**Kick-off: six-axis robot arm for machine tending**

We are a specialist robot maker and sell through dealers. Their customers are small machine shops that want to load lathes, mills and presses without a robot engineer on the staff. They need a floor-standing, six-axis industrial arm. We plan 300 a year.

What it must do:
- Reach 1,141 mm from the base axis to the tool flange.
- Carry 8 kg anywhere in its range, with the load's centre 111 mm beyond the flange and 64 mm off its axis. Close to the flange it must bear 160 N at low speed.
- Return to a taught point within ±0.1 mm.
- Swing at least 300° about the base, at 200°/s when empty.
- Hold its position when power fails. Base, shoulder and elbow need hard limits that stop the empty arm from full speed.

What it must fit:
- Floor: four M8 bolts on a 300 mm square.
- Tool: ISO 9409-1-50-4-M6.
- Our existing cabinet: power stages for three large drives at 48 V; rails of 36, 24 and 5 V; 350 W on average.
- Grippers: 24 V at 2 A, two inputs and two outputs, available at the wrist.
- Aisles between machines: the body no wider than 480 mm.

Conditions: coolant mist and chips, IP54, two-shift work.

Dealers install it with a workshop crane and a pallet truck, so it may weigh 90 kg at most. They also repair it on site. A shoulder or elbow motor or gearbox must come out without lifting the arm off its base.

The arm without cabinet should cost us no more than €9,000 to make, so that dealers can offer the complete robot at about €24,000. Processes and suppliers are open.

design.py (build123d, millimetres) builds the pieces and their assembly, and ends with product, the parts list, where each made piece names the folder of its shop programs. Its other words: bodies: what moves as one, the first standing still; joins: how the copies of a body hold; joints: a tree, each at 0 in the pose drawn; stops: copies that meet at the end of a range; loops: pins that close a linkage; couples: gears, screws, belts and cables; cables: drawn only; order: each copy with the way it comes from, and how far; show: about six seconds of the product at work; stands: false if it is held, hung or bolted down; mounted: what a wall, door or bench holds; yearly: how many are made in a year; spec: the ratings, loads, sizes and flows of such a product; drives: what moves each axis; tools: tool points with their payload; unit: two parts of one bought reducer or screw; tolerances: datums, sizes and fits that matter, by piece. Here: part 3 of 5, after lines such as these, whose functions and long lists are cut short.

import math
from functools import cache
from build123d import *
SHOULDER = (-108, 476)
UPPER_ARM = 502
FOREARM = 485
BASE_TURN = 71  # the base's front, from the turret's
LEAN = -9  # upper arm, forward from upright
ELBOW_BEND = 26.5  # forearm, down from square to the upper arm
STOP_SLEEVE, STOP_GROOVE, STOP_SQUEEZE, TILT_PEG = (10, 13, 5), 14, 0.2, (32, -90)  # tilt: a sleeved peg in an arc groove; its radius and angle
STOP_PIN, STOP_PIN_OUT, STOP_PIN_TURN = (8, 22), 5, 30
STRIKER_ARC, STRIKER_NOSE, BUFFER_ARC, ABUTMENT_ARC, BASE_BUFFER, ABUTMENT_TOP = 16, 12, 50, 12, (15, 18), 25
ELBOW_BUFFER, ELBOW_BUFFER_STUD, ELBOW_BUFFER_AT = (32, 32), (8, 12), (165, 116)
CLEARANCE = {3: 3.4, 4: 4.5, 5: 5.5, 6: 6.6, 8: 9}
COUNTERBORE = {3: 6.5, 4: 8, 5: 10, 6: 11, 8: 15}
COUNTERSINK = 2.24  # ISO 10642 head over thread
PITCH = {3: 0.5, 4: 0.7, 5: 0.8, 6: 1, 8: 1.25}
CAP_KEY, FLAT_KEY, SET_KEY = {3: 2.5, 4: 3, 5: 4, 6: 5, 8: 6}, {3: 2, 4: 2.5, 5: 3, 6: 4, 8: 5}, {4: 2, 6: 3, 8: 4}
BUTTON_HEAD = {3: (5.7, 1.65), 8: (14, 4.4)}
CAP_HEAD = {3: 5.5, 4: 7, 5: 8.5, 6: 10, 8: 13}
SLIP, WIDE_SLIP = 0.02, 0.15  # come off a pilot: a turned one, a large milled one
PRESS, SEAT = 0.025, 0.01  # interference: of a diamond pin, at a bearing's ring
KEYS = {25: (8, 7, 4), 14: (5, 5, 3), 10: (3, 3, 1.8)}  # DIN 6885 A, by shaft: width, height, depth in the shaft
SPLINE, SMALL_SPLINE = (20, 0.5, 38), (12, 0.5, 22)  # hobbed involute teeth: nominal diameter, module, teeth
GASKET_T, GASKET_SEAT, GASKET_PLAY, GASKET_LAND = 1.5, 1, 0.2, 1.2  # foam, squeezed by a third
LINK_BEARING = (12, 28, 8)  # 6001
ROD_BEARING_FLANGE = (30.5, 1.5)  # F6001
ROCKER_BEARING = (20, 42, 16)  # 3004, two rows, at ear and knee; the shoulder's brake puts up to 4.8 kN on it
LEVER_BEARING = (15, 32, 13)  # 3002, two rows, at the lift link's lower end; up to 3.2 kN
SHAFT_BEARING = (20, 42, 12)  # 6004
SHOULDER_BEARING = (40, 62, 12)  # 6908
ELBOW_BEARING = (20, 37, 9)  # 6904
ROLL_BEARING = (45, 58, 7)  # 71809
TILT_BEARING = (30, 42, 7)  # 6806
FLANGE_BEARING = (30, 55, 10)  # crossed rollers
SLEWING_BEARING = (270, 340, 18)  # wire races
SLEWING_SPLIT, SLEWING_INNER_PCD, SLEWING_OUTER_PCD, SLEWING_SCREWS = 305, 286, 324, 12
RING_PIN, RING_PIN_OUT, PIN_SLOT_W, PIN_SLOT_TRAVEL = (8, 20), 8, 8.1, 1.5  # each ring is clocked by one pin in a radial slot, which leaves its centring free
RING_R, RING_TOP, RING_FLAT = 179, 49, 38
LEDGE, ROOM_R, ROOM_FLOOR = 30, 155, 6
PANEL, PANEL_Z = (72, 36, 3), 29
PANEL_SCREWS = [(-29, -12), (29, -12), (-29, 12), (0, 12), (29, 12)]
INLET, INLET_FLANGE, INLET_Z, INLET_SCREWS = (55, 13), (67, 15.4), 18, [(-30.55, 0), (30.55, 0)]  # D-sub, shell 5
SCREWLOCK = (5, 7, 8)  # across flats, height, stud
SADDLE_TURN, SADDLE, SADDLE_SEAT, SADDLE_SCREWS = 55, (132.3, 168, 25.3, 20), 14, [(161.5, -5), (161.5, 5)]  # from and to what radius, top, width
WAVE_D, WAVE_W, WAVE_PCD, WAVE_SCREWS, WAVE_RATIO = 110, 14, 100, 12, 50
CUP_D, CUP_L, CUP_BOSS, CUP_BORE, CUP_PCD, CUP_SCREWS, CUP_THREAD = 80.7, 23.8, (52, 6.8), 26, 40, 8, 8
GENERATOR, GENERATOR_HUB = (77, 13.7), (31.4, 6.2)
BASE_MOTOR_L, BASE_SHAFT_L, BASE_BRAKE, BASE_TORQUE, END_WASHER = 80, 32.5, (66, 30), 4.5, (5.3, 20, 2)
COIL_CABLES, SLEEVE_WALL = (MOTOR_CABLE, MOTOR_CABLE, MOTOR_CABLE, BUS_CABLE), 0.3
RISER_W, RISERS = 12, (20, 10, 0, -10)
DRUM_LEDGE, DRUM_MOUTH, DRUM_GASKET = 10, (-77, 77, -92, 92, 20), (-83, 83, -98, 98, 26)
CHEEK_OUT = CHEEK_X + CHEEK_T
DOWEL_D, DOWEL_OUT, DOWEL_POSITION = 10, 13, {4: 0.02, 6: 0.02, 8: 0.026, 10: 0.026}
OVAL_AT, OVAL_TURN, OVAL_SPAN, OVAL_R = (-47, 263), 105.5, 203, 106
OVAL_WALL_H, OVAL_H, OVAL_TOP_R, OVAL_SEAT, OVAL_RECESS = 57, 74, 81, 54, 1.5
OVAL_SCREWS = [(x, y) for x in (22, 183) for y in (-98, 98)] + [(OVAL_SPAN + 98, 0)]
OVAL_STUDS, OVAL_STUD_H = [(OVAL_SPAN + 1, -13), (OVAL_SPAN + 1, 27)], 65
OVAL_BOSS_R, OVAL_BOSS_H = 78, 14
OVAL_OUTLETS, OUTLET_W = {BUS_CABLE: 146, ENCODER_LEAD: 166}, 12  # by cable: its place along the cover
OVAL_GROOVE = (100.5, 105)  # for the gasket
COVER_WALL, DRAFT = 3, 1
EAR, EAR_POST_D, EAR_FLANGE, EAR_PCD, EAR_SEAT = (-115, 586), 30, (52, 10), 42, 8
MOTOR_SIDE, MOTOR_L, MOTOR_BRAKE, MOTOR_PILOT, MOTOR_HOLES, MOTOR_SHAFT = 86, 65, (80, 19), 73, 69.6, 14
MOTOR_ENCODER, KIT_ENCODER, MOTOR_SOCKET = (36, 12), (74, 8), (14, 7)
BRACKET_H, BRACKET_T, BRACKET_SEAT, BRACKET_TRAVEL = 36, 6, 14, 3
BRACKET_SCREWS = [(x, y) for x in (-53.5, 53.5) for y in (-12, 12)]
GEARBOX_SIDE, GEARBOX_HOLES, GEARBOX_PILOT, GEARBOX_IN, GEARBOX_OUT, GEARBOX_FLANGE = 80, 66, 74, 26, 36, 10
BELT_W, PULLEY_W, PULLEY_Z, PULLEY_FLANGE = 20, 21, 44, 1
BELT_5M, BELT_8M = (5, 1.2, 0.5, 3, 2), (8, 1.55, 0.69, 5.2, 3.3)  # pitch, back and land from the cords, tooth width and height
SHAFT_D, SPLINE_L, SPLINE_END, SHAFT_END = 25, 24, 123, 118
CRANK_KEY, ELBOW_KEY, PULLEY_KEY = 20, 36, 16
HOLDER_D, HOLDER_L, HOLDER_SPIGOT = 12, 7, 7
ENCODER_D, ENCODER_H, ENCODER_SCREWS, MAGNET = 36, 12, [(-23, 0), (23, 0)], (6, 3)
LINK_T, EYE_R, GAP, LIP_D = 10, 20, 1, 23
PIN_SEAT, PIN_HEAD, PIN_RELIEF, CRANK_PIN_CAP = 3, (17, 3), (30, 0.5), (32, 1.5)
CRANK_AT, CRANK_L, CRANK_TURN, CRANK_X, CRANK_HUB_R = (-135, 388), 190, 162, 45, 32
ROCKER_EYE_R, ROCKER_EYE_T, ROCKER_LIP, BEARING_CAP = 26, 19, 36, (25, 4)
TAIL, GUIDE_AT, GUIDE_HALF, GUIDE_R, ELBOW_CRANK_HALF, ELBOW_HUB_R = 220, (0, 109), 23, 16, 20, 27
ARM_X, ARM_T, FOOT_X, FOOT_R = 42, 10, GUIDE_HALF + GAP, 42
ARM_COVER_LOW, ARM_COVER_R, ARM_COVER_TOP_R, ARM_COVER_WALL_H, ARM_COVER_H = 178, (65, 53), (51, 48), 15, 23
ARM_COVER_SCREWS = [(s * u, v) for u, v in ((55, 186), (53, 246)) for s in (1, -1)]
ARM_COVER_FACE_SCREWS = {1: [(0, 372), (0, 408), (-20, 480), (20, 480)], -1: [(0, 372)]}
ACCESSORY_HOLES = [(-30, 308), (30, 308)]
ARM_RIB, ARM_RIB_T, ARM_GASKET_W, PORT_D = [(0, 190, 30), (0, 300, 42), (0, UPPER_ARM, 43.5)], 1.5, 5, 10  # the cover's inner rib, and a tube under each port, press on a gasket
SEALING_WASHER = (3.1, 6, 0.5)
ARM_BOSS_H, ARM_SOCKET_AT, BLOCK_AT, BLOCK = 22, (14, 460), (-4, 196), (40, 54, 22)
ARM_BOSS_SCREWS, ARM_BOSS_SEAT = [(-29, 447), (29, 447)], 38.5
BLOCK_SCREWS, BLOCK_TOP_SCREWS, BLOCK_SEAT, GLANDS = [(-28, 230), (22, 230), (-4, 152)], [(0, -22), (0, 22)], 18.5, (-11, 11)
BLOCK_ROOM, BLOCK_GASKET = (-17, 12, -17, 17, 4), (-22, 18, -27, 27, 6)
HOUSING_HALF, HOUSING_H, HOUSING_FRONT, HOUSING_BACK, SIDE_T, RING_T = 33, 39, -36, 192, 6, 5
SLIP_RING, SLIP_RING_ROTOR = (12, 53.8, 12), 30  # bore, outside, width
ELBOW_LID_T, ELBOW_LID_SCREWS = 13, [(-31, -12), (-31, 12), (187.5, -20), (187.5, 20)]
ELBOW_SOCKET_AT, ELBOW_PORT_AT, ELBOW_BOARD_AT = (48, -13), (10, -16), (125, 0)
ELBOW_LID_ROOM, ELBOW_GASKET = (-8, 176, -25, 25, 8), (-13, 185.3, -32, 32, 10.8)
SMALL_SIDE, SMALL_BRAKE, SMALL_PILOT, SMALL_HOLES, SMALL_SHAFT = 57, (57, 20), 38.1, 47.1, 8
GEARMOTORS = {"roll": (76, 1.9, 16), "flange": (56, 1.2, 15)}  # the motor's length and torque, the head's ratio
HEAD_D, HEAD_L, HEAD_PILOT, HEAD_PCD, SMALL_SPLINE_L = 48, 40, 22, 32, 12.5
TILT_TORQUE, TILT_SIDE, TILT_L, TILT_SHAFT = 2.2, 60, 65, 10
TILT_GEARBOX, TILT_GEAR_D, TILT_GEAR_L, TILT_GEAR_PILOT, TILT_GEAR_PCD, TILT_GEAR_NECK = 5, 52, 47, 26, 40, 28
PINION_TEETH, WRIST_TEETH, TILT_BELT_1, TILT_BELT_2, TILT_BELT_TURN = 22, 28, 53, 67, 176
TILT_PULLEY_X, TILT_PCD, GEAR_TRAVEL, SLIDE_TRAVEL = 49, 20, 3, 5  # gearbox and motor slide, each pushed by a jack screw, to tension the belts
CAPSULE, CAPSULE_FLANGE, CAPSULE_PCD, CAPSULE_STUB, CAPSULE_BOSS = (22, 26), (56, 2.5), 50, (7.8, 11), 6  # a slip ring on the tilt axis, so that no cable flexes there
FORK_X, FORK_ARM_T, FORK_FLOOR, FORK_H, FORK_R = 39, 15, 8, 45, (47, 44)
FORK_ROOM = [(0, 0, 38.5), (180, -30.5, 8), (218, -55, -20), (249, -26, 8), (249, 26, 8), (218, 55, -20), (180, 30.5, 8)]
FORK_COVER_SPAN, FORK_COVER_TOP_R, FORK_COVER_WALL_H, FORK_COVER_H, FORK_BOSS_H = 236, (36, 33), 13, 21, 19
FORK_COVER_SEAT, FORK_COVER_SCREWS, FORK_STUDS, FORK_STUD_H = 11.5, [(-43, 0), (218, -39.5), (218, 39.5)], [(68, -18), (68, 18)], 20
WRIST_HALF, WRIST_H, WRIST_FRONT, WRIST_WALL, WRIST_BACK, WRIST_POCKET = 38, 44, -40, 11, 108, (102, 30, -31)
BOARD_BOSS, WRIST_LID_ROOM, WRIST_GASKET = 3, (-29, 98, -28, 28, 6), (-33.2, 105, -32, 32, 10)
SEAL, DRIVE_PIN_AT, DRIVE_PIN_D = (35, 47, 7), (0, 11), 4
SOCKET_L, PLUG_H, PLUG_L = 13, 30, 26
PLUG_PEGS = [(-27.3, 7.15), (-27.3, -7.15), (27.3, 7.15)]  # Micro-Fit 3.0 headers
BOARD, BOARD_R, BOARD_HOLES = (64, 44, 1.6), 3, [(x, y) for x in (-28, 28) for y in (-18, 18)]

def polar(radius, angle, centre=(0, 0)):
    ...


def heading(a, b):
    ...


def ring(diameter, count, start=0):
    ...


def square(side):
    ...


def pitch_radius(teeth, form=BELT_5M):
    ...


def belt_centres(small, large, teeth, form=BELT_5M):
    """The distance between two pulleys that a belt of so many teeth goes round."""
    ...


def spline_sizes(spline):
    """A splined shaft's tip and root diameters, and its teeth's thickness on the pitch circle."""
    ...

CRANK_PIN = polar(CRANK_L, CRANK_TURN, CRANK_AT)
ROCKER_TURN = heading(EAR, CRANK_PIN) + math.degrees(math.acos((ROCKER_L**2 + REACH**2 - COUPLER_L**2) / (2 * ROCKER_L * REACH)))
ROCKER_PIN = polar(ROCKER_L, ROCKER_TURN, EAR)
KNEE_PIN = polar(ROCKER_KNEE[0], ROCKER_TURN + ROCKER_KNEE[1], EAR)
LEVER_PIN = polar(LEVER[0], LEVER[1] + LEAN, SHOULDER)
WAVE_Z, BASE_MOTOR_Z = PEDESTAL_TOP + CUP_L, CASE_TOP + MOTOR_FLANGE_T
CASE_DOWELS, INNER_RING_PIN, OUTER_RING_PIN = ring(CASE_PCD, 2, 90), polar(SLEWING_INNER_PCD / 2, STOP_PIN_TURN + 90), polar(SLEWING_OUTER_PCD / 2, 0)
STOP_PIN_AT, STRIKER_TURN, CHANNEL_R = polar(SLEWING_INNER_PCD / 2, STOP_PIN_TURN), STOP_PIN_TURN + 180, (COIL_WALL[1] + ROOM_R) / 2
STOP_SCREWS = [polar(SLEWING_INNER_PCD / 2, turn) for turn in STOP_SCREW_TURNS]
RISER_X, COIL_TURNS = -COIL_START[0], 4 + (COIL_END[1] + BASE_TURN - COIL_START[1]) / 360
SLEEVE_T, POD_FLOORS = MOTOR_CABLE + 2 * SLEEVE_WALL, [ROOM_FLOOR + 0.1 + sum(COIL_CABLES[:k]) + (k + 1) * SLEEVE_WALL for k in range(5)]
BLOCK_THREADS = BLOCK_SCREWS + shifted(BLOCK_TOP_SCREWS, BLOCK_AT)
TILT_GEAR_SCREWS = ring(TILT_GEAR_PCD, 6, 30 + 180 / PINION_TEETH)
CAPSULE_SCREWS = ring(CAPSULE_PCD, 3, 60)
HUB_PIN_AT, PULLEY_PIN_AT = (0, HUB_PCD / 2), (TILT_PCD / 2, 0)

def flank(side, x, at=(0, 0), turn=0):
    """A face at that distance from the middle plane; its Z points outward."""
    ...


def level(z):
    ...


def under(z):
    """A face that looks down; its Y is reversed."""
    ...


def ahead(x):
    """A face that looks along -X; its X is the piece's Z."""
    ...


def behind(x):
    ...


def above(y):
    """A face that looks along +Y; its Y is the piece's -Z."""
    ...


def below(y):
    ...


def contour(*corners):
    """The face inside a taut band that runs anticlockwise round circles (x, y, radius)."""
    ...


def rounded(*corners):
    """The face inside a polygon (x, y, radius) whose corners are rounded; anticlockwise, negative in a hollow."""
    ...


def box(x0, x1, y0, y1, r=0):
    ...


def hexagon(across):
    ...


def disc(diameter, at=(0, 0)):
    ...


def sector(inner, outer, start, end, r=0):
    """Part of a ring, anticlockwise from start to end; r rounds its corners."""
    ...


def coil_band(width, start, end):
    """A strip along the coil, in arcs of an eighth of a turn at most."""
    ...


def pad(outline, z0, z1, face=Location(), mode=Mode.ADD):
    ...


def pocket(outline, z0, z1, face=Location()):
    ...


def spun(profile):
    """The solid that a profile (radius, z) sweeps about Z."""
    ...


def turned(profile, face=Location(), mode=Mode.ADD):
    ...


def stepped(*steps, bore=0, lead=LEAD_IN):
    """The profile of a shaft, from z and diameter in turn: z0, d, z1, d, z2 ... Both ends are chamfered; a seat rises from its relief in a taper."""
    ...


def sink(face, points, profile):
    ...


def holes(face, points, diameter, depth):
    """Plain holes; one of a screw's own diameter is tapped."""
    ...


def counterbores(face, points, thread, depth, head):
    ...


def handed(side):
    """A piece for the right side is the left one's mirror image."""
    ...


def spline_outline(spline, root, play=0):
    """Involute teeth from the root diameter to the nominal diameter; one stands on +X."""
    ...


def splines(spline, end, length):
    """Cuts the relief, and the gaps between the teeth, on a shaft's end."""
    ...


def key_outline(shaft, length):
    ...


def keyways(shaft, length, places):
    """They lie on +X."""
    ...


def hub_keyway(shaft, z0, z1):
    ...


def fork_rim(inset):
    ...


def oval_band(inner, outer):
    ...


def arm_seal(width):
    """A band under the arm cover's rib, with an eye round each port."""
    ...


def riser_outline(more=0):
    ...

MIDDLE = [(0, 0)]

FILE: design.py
def make_flange_shaft():
    end = -WRIST_WALL - 14
    with BuildPart() as shaft:
        turned(stepped(end, spline_sizes(SMALL_SPLINE)[0], -3, 37, 0, 14 - 3 * SLIP, 7))
        splines(SMALL_SPLINE, end, SMALL_SPLINE_L)
        holes(level(7), MIDDLE, 6, 15)
        holes(level(0), [DRIVE_PIN_AT], DRIVE_PIN_D, 3)
    return shaft.part


def make_lid_gasket(seat, room):
    x0, x1, y0, y1, r = seat
    with BuildPart() as gasket:
        pad(box(x0 + GASKET_PLAY, x1 - GASKET_PLAY, y0 + GASKET_PLAY, y1 - GASKET_PLAY, r), 0, GASKET_T)
        pocket(box(*room), 0, GASKET_T)
    return gasket.part


def make_elbow_gasket():
    return make_lid_gasket(ELBOW_GASKET, ELBOW_LID_ROOM)


def make_wrist_gasket():
    return make_lid_gasket(WRIST_GASKET, WRIST_LID_ROOM)


def make_drum_gasket():
    return make_lid_gasket(DRUM_GASKET, DRUM_MOUTH)


def make_block_gasket():
    with BuildPart() as gasket:
        add(make_lid_gasket(BLOCK_GASKET, BLOCK_ROOM))
        holes(level(GASKET_T), BLOCK_TOP_SCREWS, CLEARANCE[3], GASKET_T)
    return gasket.part


def make_arm_gasket():
    with BuildPart() as gasket:
        pad(arm_seal(ARM_GASKET_W), 0, GASKET_T)
    return gasket.part


def make_oval_gasket():
    with BuildPart() as gasket:
        pad(oval_band(OVAL_GROOVE[0] + GASKET_PLAY, OVAL_GROOVE[1] - GASKET_PLAY), 0, GASKET_T)
    return gasket.part


def make_fork_gasket():
    """Passes inside each screw, under the cover's boss."""
    with BuildPart() as gasket:
        pad(fork_rim(GASKET_LAND + GASKET_PLAY), 0, GASKET_T)
        pocket(contour(*FORK_ROOM), 0, GASKET_T)
        for p in FORK_COVER_SCREWS:
            pocket(contour((*p, CLEARANCE[3] / 2), (*polar(9, heading((max(p[0], 0), 0), p), p), CLEARANCE[3] / 2)), 0, GASKET_T)
    return gasket.part


def make_driver_board():
    with BuildPart() as board:
        pad(box(-BOARD[0] / 2, BOARD[0] / 2, -BOARD[1] / 2, BOARD[1] / 2, BOARD_R), 0, BOARD[2])
        holes(level(BOARD[2]), BOARD_HOLES, 3.2, BOARD[2])
        holes(level(BOARD[2]), PLUG_PEGS, 3, BOARD[2])
    return board.part


# ---- Moulded covers: each is its skin less the room inside
def layers(*sections):
    """A solid through outlines at rising heights: (z, circles, growth of their radii)."""
    return Solid.make_loft([(level(z) * contour(*((x, y, r + grow) for x, y, r in circles))).outer_wire() for z, circles, grow in sections], ruled=True)


def lean(height):
    return height * math.tan(math.radians(DRAFT))


def dome(rim, top, z0, wall_top, z1, wall=0):
    """A drafted wall and a bevel; with wall, the room inside it."""
    return layers((z0, rim, -wall), (wall_top - wall / 2, rim, -wall - lean(wall_top - z0)), (z1 - wall, top, -wall / 2))


def cone(at, r0, z0, r1, z1):
    return Pos(*at) * spun([(0, z0), (r0, z0), (r1, z1), (0, z1)])


def edge_screws(points, centres, thread, z0, seat, top):
    """Screws sunk into a cover's bevel: their notches, the bosses round them, and their holes."""
    notches, bosses, bores = [], [], []
    for p in points:
        way = heading((min(max(p[0], centres[0][0]), centres[1][0]), min(max(p[1], centres[0][1]), centres[1][1])), p)
        r = COUNTERBORE[thread] / 2
        slot = [(*p, r), (*polar(16, way, p), r)]
        notches.append(layers((seat, slot, 0), (top + 1, slot, lean(top - seat))))
        bosses.append(layers((seat - 2, slot, 1.8), (top + 1, slot, 1.8 + lean(top - seat))))
        bosses.append(layers((z0, slot, -0.1), (seat, slot, lean(seat - z0) / 2)))
        bores.append(cone(p, CLEARANCE[thread] / 2 + lean(seat - z0) / 2, z0, CLEARANCE[thread] / 2, seat))
    return notches, bosses, bores


def face_screws(points, thread, z0, seat, top):
    """Screws sunk into a cover's face."""
    r = COUNTERBORE[thread] / 2
    return ([cone(p, r, seat, r + lean(top - seat), top + 1) for p in points], [cone(p, r + 1, z0, r + 1.5, top) for p in points],
            [cone(p, CLEARANCE[thread] / 2 + 0.35, z0, CLEARANCE[thread] / 2 + 0.25, seat) for p in points])


def cover_bodies(skin, room, *screws, recess=None):
    notches, bosses, bores = ([solid for kind in screws for solid in kind[k]] for k in range(3))
    return skin.cut(*notches, *([recess] if recess else [])), room.cut(*bosses).fuse(*bores)


@cache
def oval_cover_bodies(side):
    centres = [(0, 0), (OVAL_SPAN, 0)]
    rim, top = ([(*c, r) for c in centres] for r in (OVAL_R, OVAL_TOP_R))
    skin, room = (dome(rim, top, 0, OVAL_WALL_H, OVAL_H, wall) for wall in (0, COVER_WALL))
    floor = OVAL_H - OVAL_RECESS
    screws = [edge_screws(OVAL_SCREWS, centres, 4, 0, OVAL_SEAT, OVAL_H)]
    if side > 0:
        skin, room = skin.cut(layers((floor, top, -4), (OVAL_H, top, -2.5))), room.cut(layers((floor - COVER_WALL, top, 9), (OVAL_H, top, 9)))
        screws.append(face_screws(OVAL_STUDS, 4, OVAL_STUD_H, OVAL_STUD_H + 3, floor))
    else:
        boss = lambda wall: Pos(OVAL_SPAN, 0) * spun([(0, OVAL_H - 5), (OVAL_BOSS_R - wall, OVAL_H - 5), (OVAL_BOSS_R - wall - 0.3, OVAL_H + 6 - wall / 2), (OVAL_BOSS_R - 8 - wall / 2, OVAL_H + OVAL_BOSS_H - wall), (0, OVAL_H + OVAL_BOSS_H - wall)])
        skin, room = skin.fuse(boss(0)), room.fuse(boss(COVER_WALL))
    return cover_bodies(skin, room, *screws)


def outlet_outline():
    half = OUTLET_W / 2
    return rounded((-half - 0.6, 0, 0), (-half, -OUTLET_W, half - 0.5), (half, -OUTLET_W, half - 0.5), (half + 0.6, 0, 0))


def oval_cover_outlets():
    """Notches in the right cover's rim for the arm's two cables."""
    return [extrude(above(OVAL_R - 8) * Pos(x, 0) * outlet_outline(), amount=48, dir=(0, 1, 0), mode=Mode.PRIVATE) for x in OVAL_OUTLETS.values()]


@cache
def arm_cover_bodies(side):
    centres = [(0, ARM_COVER_LOW), (0, UPPER_ARM)]
    rim, top = ([(*c, r) for c, r in zip(centres, radii)] for radii in (ARM_COVER_R, ARM_COVER_TOP_R))
    skin, room = (dome(rim, top, 0, ARM_COVER_WALL_H, ARM_COVER_H, wall) for wall in (0, COVER_WALL))
    if side < 0:
        foot, crown = ([(0, UPPER_ARM, r), (8 - r, 436 + inset, 8), (r - 8, 436 + inset, 8)] for r, inset in ((46, 0), (38, 8)))
        skin, room = (body.fuse(dome(foot, crown, ARM_COVER_H - 5, ARM_COVER_H + 12, ARM_COVER_H + ARM_BOSS_H, wall)) for body, wall in ((skin, 0), (room, COVER_WALL)))
    panel = [(-33, 408, 10), (0, ARM_COVER_LOW + 6, 46), (33, 408, 10)] if side > 0 else [(-33, 408, 10), (-35, 256, 10), (35, 256, 10), (33, 408, 10)]
    recess = layers((ARM_COVER_H - 0.8, panel, 0), (ARM_COVER_H + 0.2, panel, 1))
    top = ARM_COVER_H + ARM_BOSS_H
    rib = lambda way: layers(*((z, ARM_RIB + ARM_RIB[1:2], way * (ARM_RIB_T / 2 + lean(z - ARM_T) * 0.6)) for z in (ARM_T, top)))
    room = room.cut(rib(1).cut(rib(-1)), *(cone(p, PORT_D / 2 + 2.5, ARM_T, PORT_D / 2 + 2.5 + lean(ARM_COVER_H - ARM_T), ARM_COVER_H) for p in ACCESSORY_HOLES))
    screws = [edge_screws(ARM_COVER_SCREWS, centres, 3, ARM_T, ARM_COVER_WALL_H + 0.5, ARM_COVER_H), face_screws(ARM_COVER_FACE_SCREWS[side], 3, ARM_T, ARM_COVER_WALL_H + 0.5, ARM_COVER_H)]
    skin, room = cover_bodies(skin, room, *screws, *([face_screws(ARM_BOSS_SCREWS, 3, ARM_T, ARM_BOSS_SEAT, top)] if side < 0 else []), recess=recess)
    ports = [cone(p, PORT_D / 2 + 0.7, ARM_T, PORT_D / 2 + 0.7 - lean(ARM_COVER_H - ARM_T), ARM_COVER_H - 0.8) for p in ACCESSORY_HOLES]
    if side < 0:
        ports += [cone(ARM_SOCKET_AT, 6.2, top - 4, 6.1, top), cone(BLOCK_AT, 12.2, ARM_COVER_H - 4, 12, ARM_COVER_H)]
        room = room.cut(*(cone(p, 3.5, ARM_T, 3.8, ARM_COVER_H) for p in BLOCK_THREADS))
        ports += [cone(p, 1.8, ARM_T, 1.7, ARM_COVER_H) for p in BLOCK_THREADS]
    return skin, room.fuse(*ports)


def arm_cover_step():
    """Below this, the cover's wall stands on the arm's side."""
    return extrude(ahead(150) * rounded((0, 0, 0), (ARM_T, 0, 0), (ARM_T, ARM_COVER_LOW - 1, 0), (0, ARM_COVER_LOW, 0)), amount=300, dir=(-1, 0, 0), mode=Mode.PRIVATE)


@cache
def fork_cover_bodies(side):
    centres = [(0, 0), (FORK_COVER_SPAN, 0)]
    rim, top = ([(*c, r) for c, r in zip(centres, radii)] for radii in (FORK_R, FORK_COVER_TOP_R))
    skin, room = (dome(rim, top, 0, FORK_COVER_WALL_H, FORK_COVER_H, wall) for wall in (0, COVER_WALL))
    screws = [edge_screws(FORK_COVER_SCREWS, centres, 3, 0, FORK_COVER_SEAT, FORK_COVER_H + (FORK_BOSS_H if side < 0 else 0))]
    if side > 0:
        stud_top = FORK_FLOOR + FORK_STUD_H - FORK_ARM_T
        screws.append(face_screws(FORK_STUDS, 3, stud_top, stud_top + 2.5, FORK_COVER_H))
    else:
        foot, crown = ([(0, 0, r), (64 - inset, 9 - r, 7), (64 - inset, r - 9, 7)] for r, inset in ((42, 0), (32, 10)))
        skin, room = (body.fuse(dome(foot, crown, FORK_COVER_WALL_H - 2, FORK_COVER_H + 8, FORK_COVER_H + FORK_BOSS_H, wall)) for body, wall in ((skin, 0), (room, COVER_WALL)))
    panel = [(90, -21, 10), (FORK_COVER_SPAN, 0, 29), (90, 21, 10)]
    return cover_bodies(skin, room, *screws, recess=layers((FORK_COVER_H - 0.8, panel, 0), (FORK_COVER_H + 0.2, panel, 1)))


def make_cover(bodies, cuts=(), side=1):
    with BuildPart() as cover:
        add(bodies[0])
        add([bodies[1], *cuts], mode=Mode.SUBTRACT)
        handed(side)
    return cover.part


def make_left_oval_cover():
    return make_cover(oval_cover_bodies(1))


def make_right_oval_cover():
    return make_cover(oval_cover_bodies(-1), oval_cover_outlets())


def make_left_arm_cover():
    return make_cover(arm_cover_bodies(1), [arm_cover_step()])


def make_right_arm_cover():
    return make_cover(arm_cover_bodies(-1), [arm_cover_step()], -1)


def make_left_fork_cover():
    return make_cover(fork_cover_bodies(1))


def make_right_fork_cover():
    return make_cover(fork_cover_bodies(-1))


# ---- Bought: fasteners
def shank(d, length):
    return [(0, -length), (d / 2 - 0.6 * PITCH[d], -length), (d / 2, 0.6 * PITCH[d] - length)]


def make_cap_screw(d, length):
    r = CAP_HEAD[d] / 2
    with BuildPart() as screw:
        turned([*shank(d, length), (d / 2, 0), (r, 0), (r, 0.9 * d), (r - 0.1 * d, d), (0, d)])
        pocket(hexagon(CAP_KEY[d]), d / 2, d)
    return screw.part


def make_countersunk_screw(d, length):
    r = COUNTERSINK * d / 2
    with BuildPart() as screw:
        turned([*shank(d, length), (d / 2, d / 2 - r), (r, 0), (0, 0)])
        pocket(hexagon(FLAT_KEY[d]), -0.45 * d, 0)
    return screw.part


def make_button_screw(d, length):
    r, h = BUTTON_HEAD[d][0] / 2, BUTTON_HEAD[d][1]
    with BuildPart() as screw:
        turned([*shank(d, length), (d / 2, 0), (r, 0), (r, 0.15 * h), (0.8 * r, 0.6 * h), (0.45 * r, h), (0, h)])
        pocket(hexagon(FLAT_KEY[d]), 0.4 * h, h)
    return screw.part


def make_set_screw(d, length):
    with BuildPart() as screw:
        turned([*shank(d, length), (d / 2, 0), (0, 0)])
        pocket(hexagon(SET_KEY[d]), -d / 2, 0)
    return screw.part


def make_dowel(d, length):
    with BuildPart() as dowel:
        turned(stepped(0, d, length, lead=d / 10))
    return dowel.part


def make_diamond_pin(d, length):
    """Its upper end is relieved along X, toward the round pin that it works with."""
    shank = max(length / 2 - 0.5, length - DOWEL_OUT - 1)
    with BuildPart() as pin:
        turned(stepped(0, d + PRESS, shank, lead=d / 10))
        turned(stepped(shank - 1, d - SLIP, length, lead=d / 10))
        for s in (1, -1):
            relief = [(d / 10, d / 2), (d / 3, 0), (d / 10, -d / 2), (d, -d / 2), (d, d / 2)]
            pocket(Face(Wire.make_polygon([(s * x, y) for x, y in relief])), shank, length)
    return pin.part


def make_key(shaft, length):
    """Lies on the keyway's floor, along X."""
    with BuildPart() as key:
        pad(key_outline(shaft, length), 0, KEYS[shaft][1])
    return key.part


def make_standoff(d, length):
    with BuildPart() as standoff:
        pad(hexagon(CAP_HEAD[d]), 0, length)
        pad(disc(d), -6, 0)
        holes(level(length), MIDDLE, d, 9)
    return standoff.part


def make_screwlock():
    across, height, stud = SCREWLOCK
    with BuildPart() as lock:
        pad(hexagon(across), 0, height)
        turned([*shank(3, stud), (1.5, 0), (0, 0)])
        holes(level(height), MIDDLE, 2.8, height - 1.5)  # 4-40, for the plug's jack screw
    return lock.part


def make_ring(bore, outside, width):
    with BuildPart() as washer:
        pad(disc(outside), 0, width)
        holes(level(width), MIDDLE, bore, width)
    return washer.part


def make_magnet():
    with BuildPart() as magnet:
        turned(stepped(0, MAGNET[0], MAGNET[1], lead=0.15))
    return magnet.part


# ---- Bought: bearings. Each is two plain rings; balls, cages and seals are left out
def race(size):
    """The diameter between a bearing's two rings."""
    bore, outside, _ = size
    return bore + 0.32 * (outside - bore) + 0.25 if size in (LINK_BEARING, SHAFT_BEARING) else (bore + outside) / 2


def make_inner_ring(size):
    return make_ring(size[0], race(size) - 0.25, size[2])


def make_outer_ring(size):
    with BuildPart() as outer:
        turned(stepped(0, size[1], size[2], bore=race(size) + 0.25, lead=0.3))
    return outer.part


def make_flanged_ring():
    (_, outside, width), (flange, thick) = LINK_BEARING, ROD_BEARING_FLANGE
    with BuildPart() as outer:
        turned(stepped(0, outside, width - thick, flange, width, bore=race(LINK_BEARING) + 0.25, lead=0.3))
    return outer.part


def make_slewing_outer_ring():
    _, outside, width = SLEWING_BEARING
    with BuildPart() as outer:
        turned(stepped(0, outside, width, bore=SLEWING_SPLIT))
        holes(level(width), ring(SLEWING_OUTER_PCD, SLEWING_SCREWS, 15), 6, width)
        holes(level(width), [OUTER_RING_PIN], RING_PIN[0], width)
    return outer.part


def make_slewing_inner_ring():
    bore, _, width = SLEWING_BEARING
    with BuildPart() as inner:
        turned(stepped(0, SLEWING_SPLIT - 0.2, width, bore=bore))
        counterbores(under(0), ring(SLEWING_INNER_PCD, SLEWING_SCREWS, 15), 6, width, 7)
        holes(level(width), [INNER_RING_PIN], RING_PIN[0], width)
        holes(level(width), [STOP_PIN_AT], STOP_PIN[0], width)
        holes(level(width), STOP_SCREWS, 8, width)
    return inner.part


# ---- Bought: motors and gearboxes. A motor's face is Z = 0, and its shaft points to +Z.
# socket: how far behind the face it stands on the stator's +Y side; a gearmotor has it on the encoder
LARGE = dict(side=MOTOR_SIDE, corner=14, length=MOTOR_L, brake=MOTOR_BRAKE, encoder=KIT_ENCODER, pilot=MOTOR_PILOT, holes=MOTOR_HOLES, thread=5, shaft=MOTOR_SHAFT, rotor=52, socket=19)
UPRIGHT = dict(LARGE, length=BASE_MOTOR_L, brake=BASE_BRAKE, encoder=MOTOR_ENCODER)
SMALL = dict(side=SMALL_SIDE, corner=6, brake=SMALL_BRAKE, encoder=MOTOR_ENCODER, pilot=SMALL_PILOT, holes=SMALL_HOLES, thread=4, shaft=SMALL_SHAFT, rotor=38, socket=0)
TILT = dict(SMALL, side=TILT_SIDE, length=TILT_L, shaft=TILT_SHAFT, rotor=40, socket=16)
ROLL, FLANGE = (dict(SMALL, length=length) for length, _, _ in GEARMOTORS.values())


def frame_outline(side, corner):
    return box(-side / 2, side / 2, -side / 2, side / 2, corner)


def motor_socket(z, y, width=MOTOR_SOCKET[0]):
    pad(box(-MOTOR_SOCKET[0] / 2, MOTOR_SOCKET[0] / 2, y - 3, y + MOTOR_SOCKET[1], 1), z - width / 2, z + width / 2)


def make_stator(motor):
    with BuildPart() as stator:
        pad(frame_outline(motor["side"], motor["corner"]), -motor["length"], 0)
        pad(disc(motor["pilot"]), 0, 1.6)
        holes(level(1.6), MIDDLE, motor["shaft"] + 0.1, motor["length"] + 1.6)
        pocket(disc(motor["rotor"] + 0.6), 9.5 - motor["length"], -9.5)
        holes(level(0), square(motor["holes"]), motor["thread"], 10)
        if motor["socket"]:
            motor_socket(-motor["socket"], motor["side"] / 2)
    return stator.part


def make_rotor(motor, shaft_length, keys=()):
    tail = motor["length"] + motor["brake"][1] + motor["encoder"][1] - 4
    with BuildPart() as rotor:
        turned(stepped(-tail, motor["shaft"], 10 - motor["length"], motor["rotor"], -10, motor["shaft"], shaft_length))
        keyways(motor["shaft"], PULLEY_KEY, keys)
    return rotor.part


def make_belt_rotor(motor, pulley_z):
    return make_rotor(motor, pulley_z + PULLEY_W + 1, [pulley_z + PULLEY_W / 2])


def make_base_rotor():
    """Its collar sets the wave generator's depth."""
    collar, end = BASE_MOTOR_Z - WAVE_Z - WAVE_W - GENERATOR_HUB[1], BASE_SHAFT_L
    with BuildPart() as rotor:
        add(make_rotor(UPRIGHT, end, [collar + 1 + PULLEY_KEY / 2]))
        pad(disc(MOTOR_SHAFT + 3), 2, collar)
        holes(level(end), MIDDLE, 5, 14)
    return rotor.part


def make_brake(motor):
    diameter, length = motor["brake"]
    with BuildPart() as brake:
        turned(stepped(-motor["length"] - length, diameter, -motor["length"], bore=motor["shaft"] + 0.6, lead=1))
    return brake.part


def make_motor_encoder(motor):
    (diameter, length), top = motor["encoder"], -motor["length"] - motor["brake"][1]
    with BuildPart() as encoder:
        turned(stepped(top - length, diameter, top, lead=1))
        holes(level(top), MIDDLE, motor["shaft"] + 2, length - 3)
        if not motor["socket"]:
            motor_socket(top - length / 2, diameter / 2, length - 2)
    return encoder.part


def make_circular_spline():
    """Stands on Z = 0, the level that the gear's other two parts are measured from too. Their fine teeth are plain faces"""
    with BuildPart() as spline:
        turned(stepped(0, WAVE_D, WAVE_W, bore=CUP_D + 0.7, lead=1))
        holes(level(WAVE_W), ring(WAVE_PCD, WAVE_SCREWS), CLEARANCE[5], WAVE_W)
    return spline.part


def make_flexspline():
    r, boss, top = CUP_D / 2, CUP_BOSS[0] / 2, CUP_BOSS[1] - CUP_L
    with BuildPart() as cup:
        turned([(CUP_BORE / 2, -CUP_L), (boss, -CUP_L), (boss, 0.5 - CUP_L), (r - 4, 0.5 - CUP_L), (r - 0.5, 4 - CUP_L), (r - 0.5, -1), (r, 0), (r, WAVE_W),
                (r - 1.5, WAVE_W), (r - 1.5, 4.5 - CUP_L), (r - 4.5, 1.5 - CUP_L), (boss, 1.5 - CUP_L), (boss, top), (CUP_BORE / 2, top)])
        holes(level(top), ring(CUP_PCD, CUP_SCREWS), CLEARANCE[CUP_THREAD], CUP_BOSS[1])
    return cup.part


def make_wave_generator():
    low, high = WAVE_W - GENERATOR[1], WAVE_W + GENERATOR_HUB[1]
    with BuildPart() as generator:
        turned(stepped(low, GENERATOR[0], WAVE_W, GENERATOR_HUB[0], high, bore=MOTOR_SHAFT))
        hub_keyway(MOTOR_SHAFT, low, high)
    return generator.part


def make_gearbox_housing():
    with BuildPart() as housing:
        turned(stepped(-GEARBOX_IN, GEARBOX_PILOT, GEARBOX_FLANGE / 2, GEARBOX_SIDE - 4, GEARBOX_OUT, bore=MOTOR_SHAFT + 0.1))
        pad(frame_outline(GEARBOX_SIDE, 7), 0, GEARBOX_FLANGE)
        sink(under(-GEARBOX_IN), MIDDLE, [(17, 0), (17, -4), (20.05, -4), (20.05, -GEARBOX_IN - 20)])
        holes(level(GEARBOX_FLANGE), square(GEARBOX_HOLES), CLEARANCE[6], GEARBOX_FLANGE)
    return housing.part


def make_output(profile, spline, z0, z1):
    """A planet carrier whose hollow shaft is splined."""
    with BuildPart() as output:
        turned(profile)
        pocket(spline_outline(spline, spline[0] - 3.2 * spline[1], 2 * SLIP), z0, z1)
    return output.part


def make_gearbox_output():
    return make_output(stepped(0.5 - GEARBOX_IN, 33, 4.1 - GEARBOX_IN, 40, 0), SPLINE, -GEARBOX_IN, SPLINE_END - CHEEK_OUT + 0.5)


def make_gearbox_input():
    end = PULLEY_Z + PULLEY_W + 1
    with BuildPart() as sun:
        turned(stepped(0.3, 30, 19.9, MOTOR_SHAFT, end))
        keyways(MOTOR_SHAFT, PULLEY_KEY, [PULLEY_Z + PULLEY_W / 2])
    return sun.part


def make_gearhead():
    with BuildPart() as head:
        turned(stepped(1 - HEAD_L, HEAD_D, -2, HEAD_D - 6, 0, HEAD_PILOT, 2, bore=18.1, lead=0.3))
        pad(frame_outline(SMALL_SIDE, SMALL["corner"]), -HEAD_L, 8 - HEAD_L)
        holes(under(-HEAD_L), MIDDLE, SMALL_PILOT, 1.6)
        holes(under(-HEAD_L), MIDDLE, 18.1, 8)
        pocket(disc(30.1), -21.1, -13.9)
        holes(level(0), ring(HEAD_PCD, 4, 45), 4, 11)
    return head.part


def make_gearhead_output():
    return make_output(stepped(-21, 30, -14, 18, 2), SMALL_SPLINE, -14.5, 2)


def make_tilt_gearbox_housing():
    """Its neck carries the input shaft across the fork."""
    with BuildPart() as housing:
        turned(stepped(1 - FORK_FLOOR - 2 * FORK_X, TILT_GEAR_NECK, -TILT_GEAR_L, TILT_GEAR_D, 0, TILT_GEAR_PILOT, 3, bore=MOTOR_SHAFT + 0.1))
        pocket(disc(34.1), 5.9 - TILT_GEAR_L, -5.9)
        holes(level(0), TILT_GEAR_SCREWS, 4, 10)
    return housing.part


def make_tilt_gearbox_shaft(z0, z1):
    """Z = 0 is the inner face of the fork arm that it passes."""
    pulley_z = TILT_PULLEY_X - FORK_X
    with BuildPart() as shaft:
        turned(stepped(z0, 34, z1, MOTOR_SHAFT, pulley_z + PULLEY_W + 1))
        keyways(MOTOR_SHAFT, PULLEY_KEY, [pulley_z + PULLEY_W / 2])
    return shaft.part


def make_tilt_gearbox_output():
    return make_tilt_gearbox_shaft(-TILT_GEAR_L / 2, -6)

def make_tilt_gearbox_input():
    return make_tilt_gearbox_shaft(TILT_GEAR_L / 2 + 0.3 - 2 * FORK_X, TILT_GEAR_L - 6 - 2 * FORK_X)


def make_slip_ring_stator():
    with BuildPart() as stator:
        turned(stepped(0, SLIP_RING[1], SLIP_RING[2], bore=SLIP_RING_ROTOR + 0.1))
        pocket(box(-5, 5, -3, 3, 1), -6, 0, level(SLIP_RING[2] / 2) * above(SLIP_RING[1] / 2))  # its socket
    return stator.part


def make_capsule_stator():
    """Its leads leave at the side."""
    with BuildPart() as stator:
        turned(stepped(0, CAPSULE_FLANGE[0], CAPSULE_FLANGE[1], *CAPSULE))
        holes(under(0), MIDDLE, CAPSULE_STUB[0] + 0.1, CAPSULE[1] - 3)
        holes(level(CAPSULE_FLANGE[1]), CAPSULE_SCREWS, CLEARANCE[3], CAPSULE_FLANGE[1])
    return stator.part


def make_capsule_rotor():
    diameter, out = CAPSULE_STUB
    with BuildPart() as rotor:
        turned(stepped(-out, diameter, CAPSULE[1] - 3.2))
    return rotor.part


def make_axis_encoder():
    with BuildPart() as encoder:
        turned(stepped(0, ENCODER_D, ENCODER_H, lead=1))
        pad(contour((*ENCODER_SCREWS[0], 4), (0, 0, 12), (*ENCODER_SCREWS[1], 4), (0, 0, 12)), 0, 2.5)
        pad(box(-5, 5, -ENCODER_D / 2 - 4, ENCODER_D / 2 + 4, 1), 3, ENCODER_H - 1)  # two sockets, bus in and out
        holes(level(2.5), ENCODER_SCREWS, CLEARANCE[3], 2.5)
    return encoder.part


# ---- Bought: HTD pulleys and belts. Pulleys come bored, drilled and keyed to order; teeth are plain arcs
def pulley_outline(teeth, form):
    """A groove lies on +X."""
    _, _, land, width, height = form
    tip = pitch_radius(teeth, form) - land - 0.05
    half, step = math.degrees((width / 2 + 0.25) / tip), 360 / teeth
    edges = []
    for turn in (k * step for k in range(teeth)):
        edges.append(Edge.make_three_point_arc(polar(tip, turn - half), polar(tip - height - 0.1, turn), polar(tip, turn + half)))
        edges.append(Edge.make_three_point_arc(polar(tip, turn + half), polar(tip, turn + step / 2), polar(tip, turn + step - half)))
    return Face(Wire(edges))


def make_pulley(teeth, bore, flanged, form=BELT_5M, access=()):
    """access: holes for a key to reach the screws behind it."""
    radius, top, length = pitch_radius(teeth, form), level(PULLEY_W + PULLEY_FLANGE), PULLEY_W + 2 * PULLEY_FLANGE
    with BuildPart() as pulley:
        pad(pulley_outline(teeth, form), 0, PULLEY_W)
        for z in (-PULLEY_FLANGE, PULLEY_W) if flanged else ():
            pad(disc(2 * radius + 3), z, z + PULLEY_FLANGE)
        holes(top, MIDDLE, bore, length)
        hub_keyway(bore, -PULLEY_FLANGE, PULLEY_W + PULLEY_FLANGE)
        holes(level(PULLEY_W / 2) * ahead(-radius), MIDDLE, 4, radius)
        if access:
            holes(top, access, CLEARANCE[4], length)
    return pulley.part


def make_wrist_pulley():
    hub = TILT_PULLEY_X - FORK_X - TILT_BEARING[2] - 0.2
    with BuildPart() as pulley:
        pad(pulley_outline(WRIST_TEETH, BELT_8M), 0, PULLEY_W)
        pad(disc(TILT_BEARING[0] + 4), -hub, 0)
        holes(under(-hub), MIDDLE, TILT_BEARING[0] + 5 * SLIP, hub - 1)
        holes(level(PULLEY_W), [PULLEY_PIN_AT], DRIVE_PIN_D, PULLEY_W + 1)
        counterbores(level(PULLEY_W), ring(TILT_PCD, 4, 45), 4, PULLEY_W + 1, PULLEY_W - 9)
    return pulley.part


def make_belt(small, large, teeth, form=BELT_5M):
    """The small pulley is at the origin, the large one on +X; a tooth lies at the far end."""
    pitch, back, land, width, height = form
    r1, r2, centres = pitch_radius(small, form), pitch_radius(large, form), belt_centres(small, large, teeth, form)
    slope = math.asin((r2 - r1) / centres)
    wrap, run, half = r1 * (math.pi / 2 - slope), centres * math.cos(slope), teeth * pitch / 2

    def point(s, depth):
        if s > half:
            x, y = point(abs(2 * half - s), depth)
            return x, -y if s < 2 * half else y
        if s < wrap:
            return polar(r1 - depth, 180 - math.degrees(s / r1))
        if s > wrap + run:
            return polar(r2 - depth, math.degrees((half - s) / r2), (centres, 0))
        return polar(s - wrap, math.degrees(slope), polar(r1 - depth, 90 + math.degrees(slope)))

    edges = []
    for s in (half % pitch + k * pitch for k in range(teeth)):
        edges.append(Edge.make_three_point_arc(point(s - width / 2, land), point(s, land + height), point(s + width / 2, land)))
        edges.append(Edge.make_line(point(s + width / 2, land), point(s + pitch - width / 2, land)))
    with BuildPart() as belt:
        pad(Face(contour((0, 0, r1 + back), (centres, 0, r2 + back)).outer_wire(), [Wire(edges)]), (PULLEY_W - BELT_W) / 2, (PULLEY_W + BELT_W) / 2)
    return belt.part


# ---- Bought: connectors, without their contacts and sealing rings
def make_inlet():
    half = (INLET[0] - INLET[1]) / 2
    with BuildPart() as inlet:
        pad(box(-INLET_FLANGE[0] / 2, INLET_FLANGE[0] / 2, -INLET_FLANGE[1] / 2, INLET_FLANGE[1] / 2, 1), 0, 2.5)
        pad(contour((-half, 0, INLET[1] / 2 - 0.3), (half, 0, INLET[1] / 2 - 0.3)), -14, 10)
        pocket(contour((-half, 0, INLET[1] / 2 - 1.5), (half, 0, INLET[1] / 2 - 1.5)), 3, 10)
        holes(level(2.5), INLET_SCREWS, CLEARANCE[3], 2.5)
    return inlet.part


def make_coil_sleeve():
    """Its four pods are drawn square"""
    with BuildPart() as sleeve:
        pad(coil_band(SLEEVE_T, 0, COIL_TURNS), POD_FLOORS[0] - SLEEVE_WALL, POD_FLOORS[-1])
        for floor, d in zip(POD_FLOORS, COIL_CABLES):
            pocket(coil_band(d, 0, COIL_TURNS), floor, floor + d)
    return sleeve.part


def make_base_buffer():
    """A straight bar, which is bonded to an end of the striker and bends into the channel; its middle lies on +X."""
    width, height = BASE_BUFFER
    with BuildPart() as buffer:
        pad(sector(CHANNEL_R - width / 2, CHANNEL_R + width / 2, -BUFFER_ARC / 2 - 0.1, BUFFER_ARC / 2 + 0.1, 1), ROOM_FLOOR, ROOM_FLOOR + height)
    return buffer.part


def make_socket(d):
    with BuildPart() as socket:
        turned(stepped(2 - d, d, SOCKET_L))
        pad(hexagon(d + 2), 0, 3)
        holes(level(SOCKET_L), MIDDLE, d - 3, 7)
    return socket.part


def make_blanking_plug():
    with BuildPart() as plug:
        turned(stepped(-5, 8, 0, 11, 2.5))
        pocket(hexagon(4), 0, 2.5)
    return plug.part


def make_socket_nut():
    with BuildPart() as nut:
        pad(hexagon(15), 0, 3)
        holes(level(3), MIDDLE, 12, 3)
    return nut.part


def make_angled_plug():
    """Stands on its socket's seat; the cable leaves toward +X."""
    with BuildPart() as plug:
        turned(stepped(5, 15, 17, 12, PLUG_H + 6, lead=1))
        turned(stepped(0, 11, PLUG_L - 10, 9, PLUG_L), level(PLUG_H) * behind(0))
        holes(under(5), MIDDLE, 12, SOCKET_L - 5)
    return plug.part


def make_gland():
    with BuildPart() as gland:
        turned([(3.5, -8), (6, -8), (6, 5.5), (8.35, 5.5), (8.35, 16), (6, 22), (3.5, 22)])
        pad(Face(hexagon(15).outer_wire(), [Wire.make_circle(3.5)]), 0, 3.5)
    return gland.part


def make_elbow_buffer():
    (diameter, height), (d, length) = ELBOW_BUFFER, ELBOW_BUFFER_STUD
    with BuildPart() as buffer:
        turned([*shank(d, length), (d / 2, 0), (diameter / 2, 0), (diameter / 2, height - 1.5), (diameter / 2 - 1.5, height), (0, height)])
    return buffer.part


def make_riser_grommet():
    """Grips the four cables where they rise through the turntable."""
    with BuildPart() as grommet:
        pad(riser_outline(2 * STOP_SQUEEZE), -4, 0)
        pad(riser_outline(1.6), 0, 2)
        for y, d in zip(RISERS, COIL_CABLES):
            holes(level(2), [(RISER_X, y)], d, 6)
    return grommet.part


def make_grommet(bore):
    """Lies in a notch of the cover's rim; Z runs outward from the wall's inner face."""
    half = OUTLET_W / 2
    with BuildPart() as grommet:
        pad(outlet_outline(), -0.2, COVER_WALL)
        for z in (-1.7, COVER_WALL):
            pad(rounded((-half - 2, 0, 0), (-half - 2, -OUTLET_W - 2, half), (half + 2, -OUTLET_W - 2, half), (half + 2, 0, 0)), z, z + 1.5)
        holes(level(COVER_WALL + 1.5), [(0, -half)], bore, 7)
    return grommet.part


# ---- Fitting: where each copy lies, what it moves with, and its step in the order of assembly
WORLD, SIDE, BASE = Location(), Location(Plane.YZ), Rot(0, 0, BASE_TURN)
ARM = SIDE * Pos(*SHOULDER) * Rot(0, 0, LEAN)
FORE = ARM * Pos(0, UPPER_ARM) * Rot(0, 0, ELBOW_BEND)
HAND = FORE * Pos(-FOREARM, 0)
CRANK = SIDE * Pos(*CRANK_AT) * Rot(0, 0, CRANK_TURN)
COUPLER = SIDE * Pos(*CRANK_PIN) * Rot(0, 0, heading(CRANK_PIN, ROCKER_PIN))
ROCKER = SIDE * Pos(*EAR) * Rot(0, 0, ROCKER_TURN)
LIFT_LINK = SIDE * Pos(*LEVER_PIN) * Rot(0, 0, heading(LEVER_PIN, KNEE_PIN))
ELBOW_CRANK = ARM * Rot(0, 0, ELBOW_BEND)
GUIDE = ARM * Pos(*GUIDE_AT) * Rot(0, 0, ELBOW_BEND)
ELBOW_COUPLER = ELBOW_CRANK * Pos(TAIL, 0) * Rot(0, 0, 90 - ELBOW_BEND)
ROD = FORE * Pos(TAIL, 0) * Rot(0, 0, -90 - ELBOW_BEND)
ELBOW_LID, WRIST_LID, NOSE_FACE = FORE * above(HOUSING_H), HAND * above(WRIST_H), HAND * ahead(WRIST_FRONT)
ELBOW_PLUG = ELBOW_LID * level(ELBOW_LID_T) * Pos(*ELBOW_SOCKET_AT) * Rot(0, 0, 40)
ARM_PLUG = ARM * flank(-1, ARM_X + ARM_COVER_H + ARM_BOSS_H, ARM_SOCKET_AT)
CABLE_BLOCK = ARM * flank(-1, ARM_X + ARM_COVER_H, BLOCK_AT)
FORK_LEFT_FLOOR = HAND * flank(1, FORK_X + FORK_FLOOR)
INLET_FACE, BASE_MOTOR = BASE * level(INLET_Z) * above(RING_R), under(BASE_MOTOR_Z) * Rot(0, 0, 180)
SADDLE_FRAME = BASE * Rot(0, 0, SADDLE_TURN)
OVER = Rot(180, 0, 0)
SIDES = {1: "Left", -1: "Right"}
STANDARDS = {"Cap screw": "ISO4762", "Countersunk screw": "ISO10642", "Button screw": "ISO7380", "Set screw": "ISO4026"}
LOCKED = {"Cap screw": [(4, 6), (4, 10), (4, 60), (5, 12), (6, 16)], "Countersunk screw": [(5, 20), (6, 25), (8, 20)]}  # on pivots, alone, short, or through a cover
BEARINGS = {"Link": LINK_BEARING, "Shaft": SHAFT_BEARING, "Rod": LINK_BEARING, "Rocker": ROCKER_BEARING, "Lever": LEVER_BEARING, "Shoulder": SHOULDER_BEARING, "Elbow": ELBOW_BEARING,
            "Roll": ROLL_BEARING, "Tilt": TILT_BEARING, "Flange": FLANGE_BEARING}
PLACES, BODIES, JOINS, FASTENERS, ORDER = {}, {"base": []}, [], {}, []


def spot(frame, x=0, y=0, z=0):
    return [round(v, 3) for v in (frame * Pos(x, y, z)).position]


def way(frame, x=0, y=0, z=1):
    return [round(v, 6) for v in (frame * Pos(x, y, z)).position - frame.position]


def copy(name, body, place, *joins):
    """One more copy of a piece; a join is (other copy, kind)."""
    PLACES.setdefault(name, []).append(place)
    name = f"{name}-{len(PLACES[name])}"
    BODIES.setdefault(body, []).append(name)
    JOINS.extend([name, *join] for join in joins)
    return name


def last(name):
    return f"{name}-{len(PLACES[name])}"


def step(copies, face=None, travel=60):
    """The copies come down onto a face, along its Z."""
    return {"put": copies, **({"from": way(face), "travel": travel} if face else {})}


def first(name, body, place):
    return step([copy(name, body, place)])


def put(name, body, place, *joins, onto=None, travel=60):
    return step([copy(name, body, place, *joins)], onto or place, travel)


def group(name, *steps, onto, travel=120):
    """What is built aside, and the step that brings it."""
    ORDER.append({"group": name, "steps": list(steps)})
    return step([f"@{name}"], onto, travel)


def screws(kind, d, length, body, face, points=MIDDLE):
    name = f"{kind} M{d}x{length}" + (", patch lock" if kind in ("Button screw", "Set screw") or (d, length) in LOCKED[kind] else "")
    FASTENERS[name] = {"bought": f"{STANDARDS[kind]} M{d}x{length}", "finish": "zinc steel" if (kind, d, length) == ("Set screw", 6, 6) else "blackened steel"}
    return step([copy(name, body, face * Pos(*p)) for p in points], face, length + 15)


def caps(*what):
    return screws("Cap screw", *what)


def sunk(*what):
    return screws("Countersunk screw", *what)


def dowel(d, length, body, place, host):
    name = f"Dowel {d}x{length}"
    FASTENERS[name] = {"bought": f"ISO2338 {d}x{length}"}
    return copy(name, body, place, (host, "press"))  # m6 in H7 is a transition fit, set with retaining compound


def diamond_pin(d, length, body, face, at, partner, host, leading=False):
    """leading: its relieved end goes in first."""
    name = f"Diamond pin {d}x{length}"
    FASTENERS[name] = {"bought": f"diamond dowel pin {d} s6/f6 x {length}, hardened and ground", "material": "steel", "finish": "ground steel", "grams": round(d * d * length / 180, 1)}
    return copy(name, body, face * Pos(*at) * Rot(0, 0, heading(at, partner)) * (under(length) if leading else Location()), (host, "press"))


def dowels(d, length, body, face, points, host, leading=False):
    """A round pin and a diamond pin."""
    return step([dowel(d, length, body, face * Pos(*points[0]), host), diamond_pin(d, length, body, face, points[1], points[0], host, leading)], face, length + 5)


def set_dowels(d, length, body, face, points, host):
    """Their holes are reamed through both pieces, once these are set true and screwed tight."""
    return step([dowel(d, length, body, face * Pos(*p), host) for p in points], face, length + 25)


def drive_pin(length, body, place, host):
    """Carries the torque, should the screws beside it slip."""
    return step([dowel(DRIVE_PIN_D, length, body, place, host)], place, length + 5)


def key(shaft, length, body, place):
    """Lies in a keyway on +X."""
    return put("Key {}x{}x{}".format(*KEYS[shaft][:2], length), body, place * behind(shaft / 2 - KEYS[shaft][2]), travel=10)


def bearing(kind, face, outer_body, housing, inner_body, shaft=None, travel=30, join="press", journal="press"):
    """Goes into a seat in that face, flush with it."""
    place = face * level(-BEARINGS[kind][2])
    # "press": seats are k5 and K7 or N7, and a ring that comes out a slip fit gets retaining compound
    return step([copy(f"{kind} bearing outer ring", outer_body, place, *([(housing, join)] if housing else [])),
                 copy(f"{kind} bearing inner ring", inner_body, place, *([(shaft, journal)] if shaft else []))], face, travel)


def link_bearing(face, *what):
    return bearing("Link", face * level(GAP), *what)


def shim(bore, body, shoulder):
    """Goes over a journal, against its shoulder."""
    return put(f"Shim {bore}", body, shoulder, travel=60)


def link_pin(body, face, name="Link pin", more=0):
    """Clamps a link bearing's inner ring to that face."""
    return [put(name, body, face, travel=16), sunk(5, 20, body, face * level(LINK_BEARING[2] + PIN_HEAD[1] + more))]


def bearing_cap(body, face):
    return [put("Bearing cap", body, face, travel=10), sunk(6, 25, body, face * level(BEARING_CAP[1]))]


def stop_sleeve(body, face, peg):
    return put("Stop sleeve", body, face, (peg, "press"), travel=15)


def magnet(body, face, shaft):
    return put("Encoder magnet", body, face * level(-MAGNET[1]), (shaft, "glue"), travel=10)


def magnet_holder(body, shaft, name):
    face = shaft * under(-SHAFT_END)
    return [put("Magnet holder", body, face, (name, "glue"), travel=15), magnet(body, face * level(HOLDER_L), last("Magnet holder"))]


def encoder(body, face):
    return [put("Axis encoder", body, face), caps(3, 8, body, face * level(2.5), ENCODER_SCREWS)]


def motor(kind, body, axis, face, turn=0):
    return [copy(f"{kind} stator", body, face), copy(f"{kind} rotor", f"{axis} rotor", face * Rot(0, 0, turn)), copy(f"{kind} brake", body, face), copy(f"{kind} encoder", body, face)]


def pulley(name, body, face, bore, screw_length):
    middle = face * level(PULLEY_W / 2)
    return [key(bore, PULLEY_KEY, body, middle), put(name, body, face, travel=25), screws("Set screw", 4, screw_length, body, middle * ahead(-bore / 2 - screw_length))]


def belt(name, body, face):
    # "wound": it is endless, and is slipped over its pulleys while slack
    return {"put": [copy(name, body, face)], "in_place": "wound"}


def gearbox(axis, face, output, belt_face):
    """Its input is turned by hand until the splines meet; a medium retaining compound fills their play, and lets go under a puller."""
    parts = [copy("Crank gearbox housing", "turret", face), copy("Crank gearbox output", f"{axis} crank", output, (f"{axis.capitalize()} crank shaft-1", "glue")),
             copy("Crank gearbox input", f"{axis} input", belt_face)]
    return [group(f"{axis} gearbox", step(parts), *pulley("Input pulley", f"{axis} input", belt_face * level(PULLEY_Z), MOTOR_SHAFT, 20), onto=face),
            caps(6, 20, "turret", face * level(GEARBOX_FLANGE), square(GEARBOX_HOLES))]


def main_drive(axis, seat, turn):
    """Motor and bracket go on together, the motor turned so that its socket looks back; the belt is drawn tight in the bracket's slots."""
    face = seat * level(BRACKET_H)
    return [group(f"{axis} motor", first("Motor bracket", "turret", seat), step(motor("Main motor", "turret", axis, face * Rot(0, 0, turn), -turn), face * OVER),
                  caps(5, 14, "turret", face * level(BRACKET_T), square(MOTOR_HOLES)),
                  *pulley("Motor pulley", f"{axis} rotor", seat * level(PULLEY_Z), MOTOR_SHAFT, 4), onto=seat),
            belt(f"{axis.capitalize()} belt", "turret", seat * level(PULLEY_Z)),
            caps(5, 25, "turret", seat * level(BRACKET_SEAT), BRACKET_SCREWS)]


def gearmotor(body, axis, face, output_body, shaft, wall):
    """Is lowered into its pocket and pushed forward into the wall."""
    kind = f"{axis.capitalize()} gearmotor"
    parts = [*motor(kind, body, axis, face * level(-HEAD_L)), copy(f"{kind} planetary head", body, face), copy(f"{kind} output", output_body, face, (shaft, "glue"))]
    return [{"put": parts, "path": [way(face, z=-2.5), way(face, 0, 90, 0)]}, sunk(4, 16, body, face * level(wall), ring(HEAD_PCD, 4, 45))]


def board(body, face):
    return [put("Driver board", body, face, travel=20), screws("Button screw", 3, 6, body, face * level(BOARD[2]), BOARD_HOLES)]


def lid_gasket(name, body, lid):
    return put(f"{name} gasket", body, lid * under(GASKET_SEAT), (f"{name} lid-1", "glue"), travel=10)


def sealed_caps(length, body, face, points):
    """M3 screws through a cover's face, each on a sealing washer."""
    return [step([copy("Sealing washer", body, face * Pos(*p)) for p in points], face, 10), caps(3, length, body, face * level(SEALING_WASHER[2]), points)]


def fit_base():
    panel = BASE * level(PANEL_Z) * below(-RING_R)
    return [
        first("Base", "base", BASE),
        put("Base panel", "base", panel), sunk(3, 8, "base", panel * level(PANEL[2]), PANEL_SCREWS),
        put("Inlet connector", "base", INLET_FACE), step([copy("Screwlock", "base", INLET_FACE * Pos(*p, 2.5)) for p in INLET_SCREWS], INLET_FACE, 20),
        put("Stop striker", "base", BASE * Rot(0, 0, STRIKER_TURN)),
        *(put("Base buffer", "base", BASE * Rot(0, 0, STRIKER_TURN + s * (STRIKER_ARC + BUFFER_ARC) / 2), ("Stop striker-1", "glue")) for s in (1, -1)),
        put("Cable saddle", "base", SADDLE_FRAME * below(0), onto=WORLD), caps(4, 20, "base", SADDLE_FRAME * level(SADDLE[2]), SADDLE_SCREWS),
        {"put": [copy("Coil sleeve", "turret", WORLD)], "in_place": "wound"}, put("Coil anchor", "turret", WORLD, ("Coil sleeve-1", "press"))]
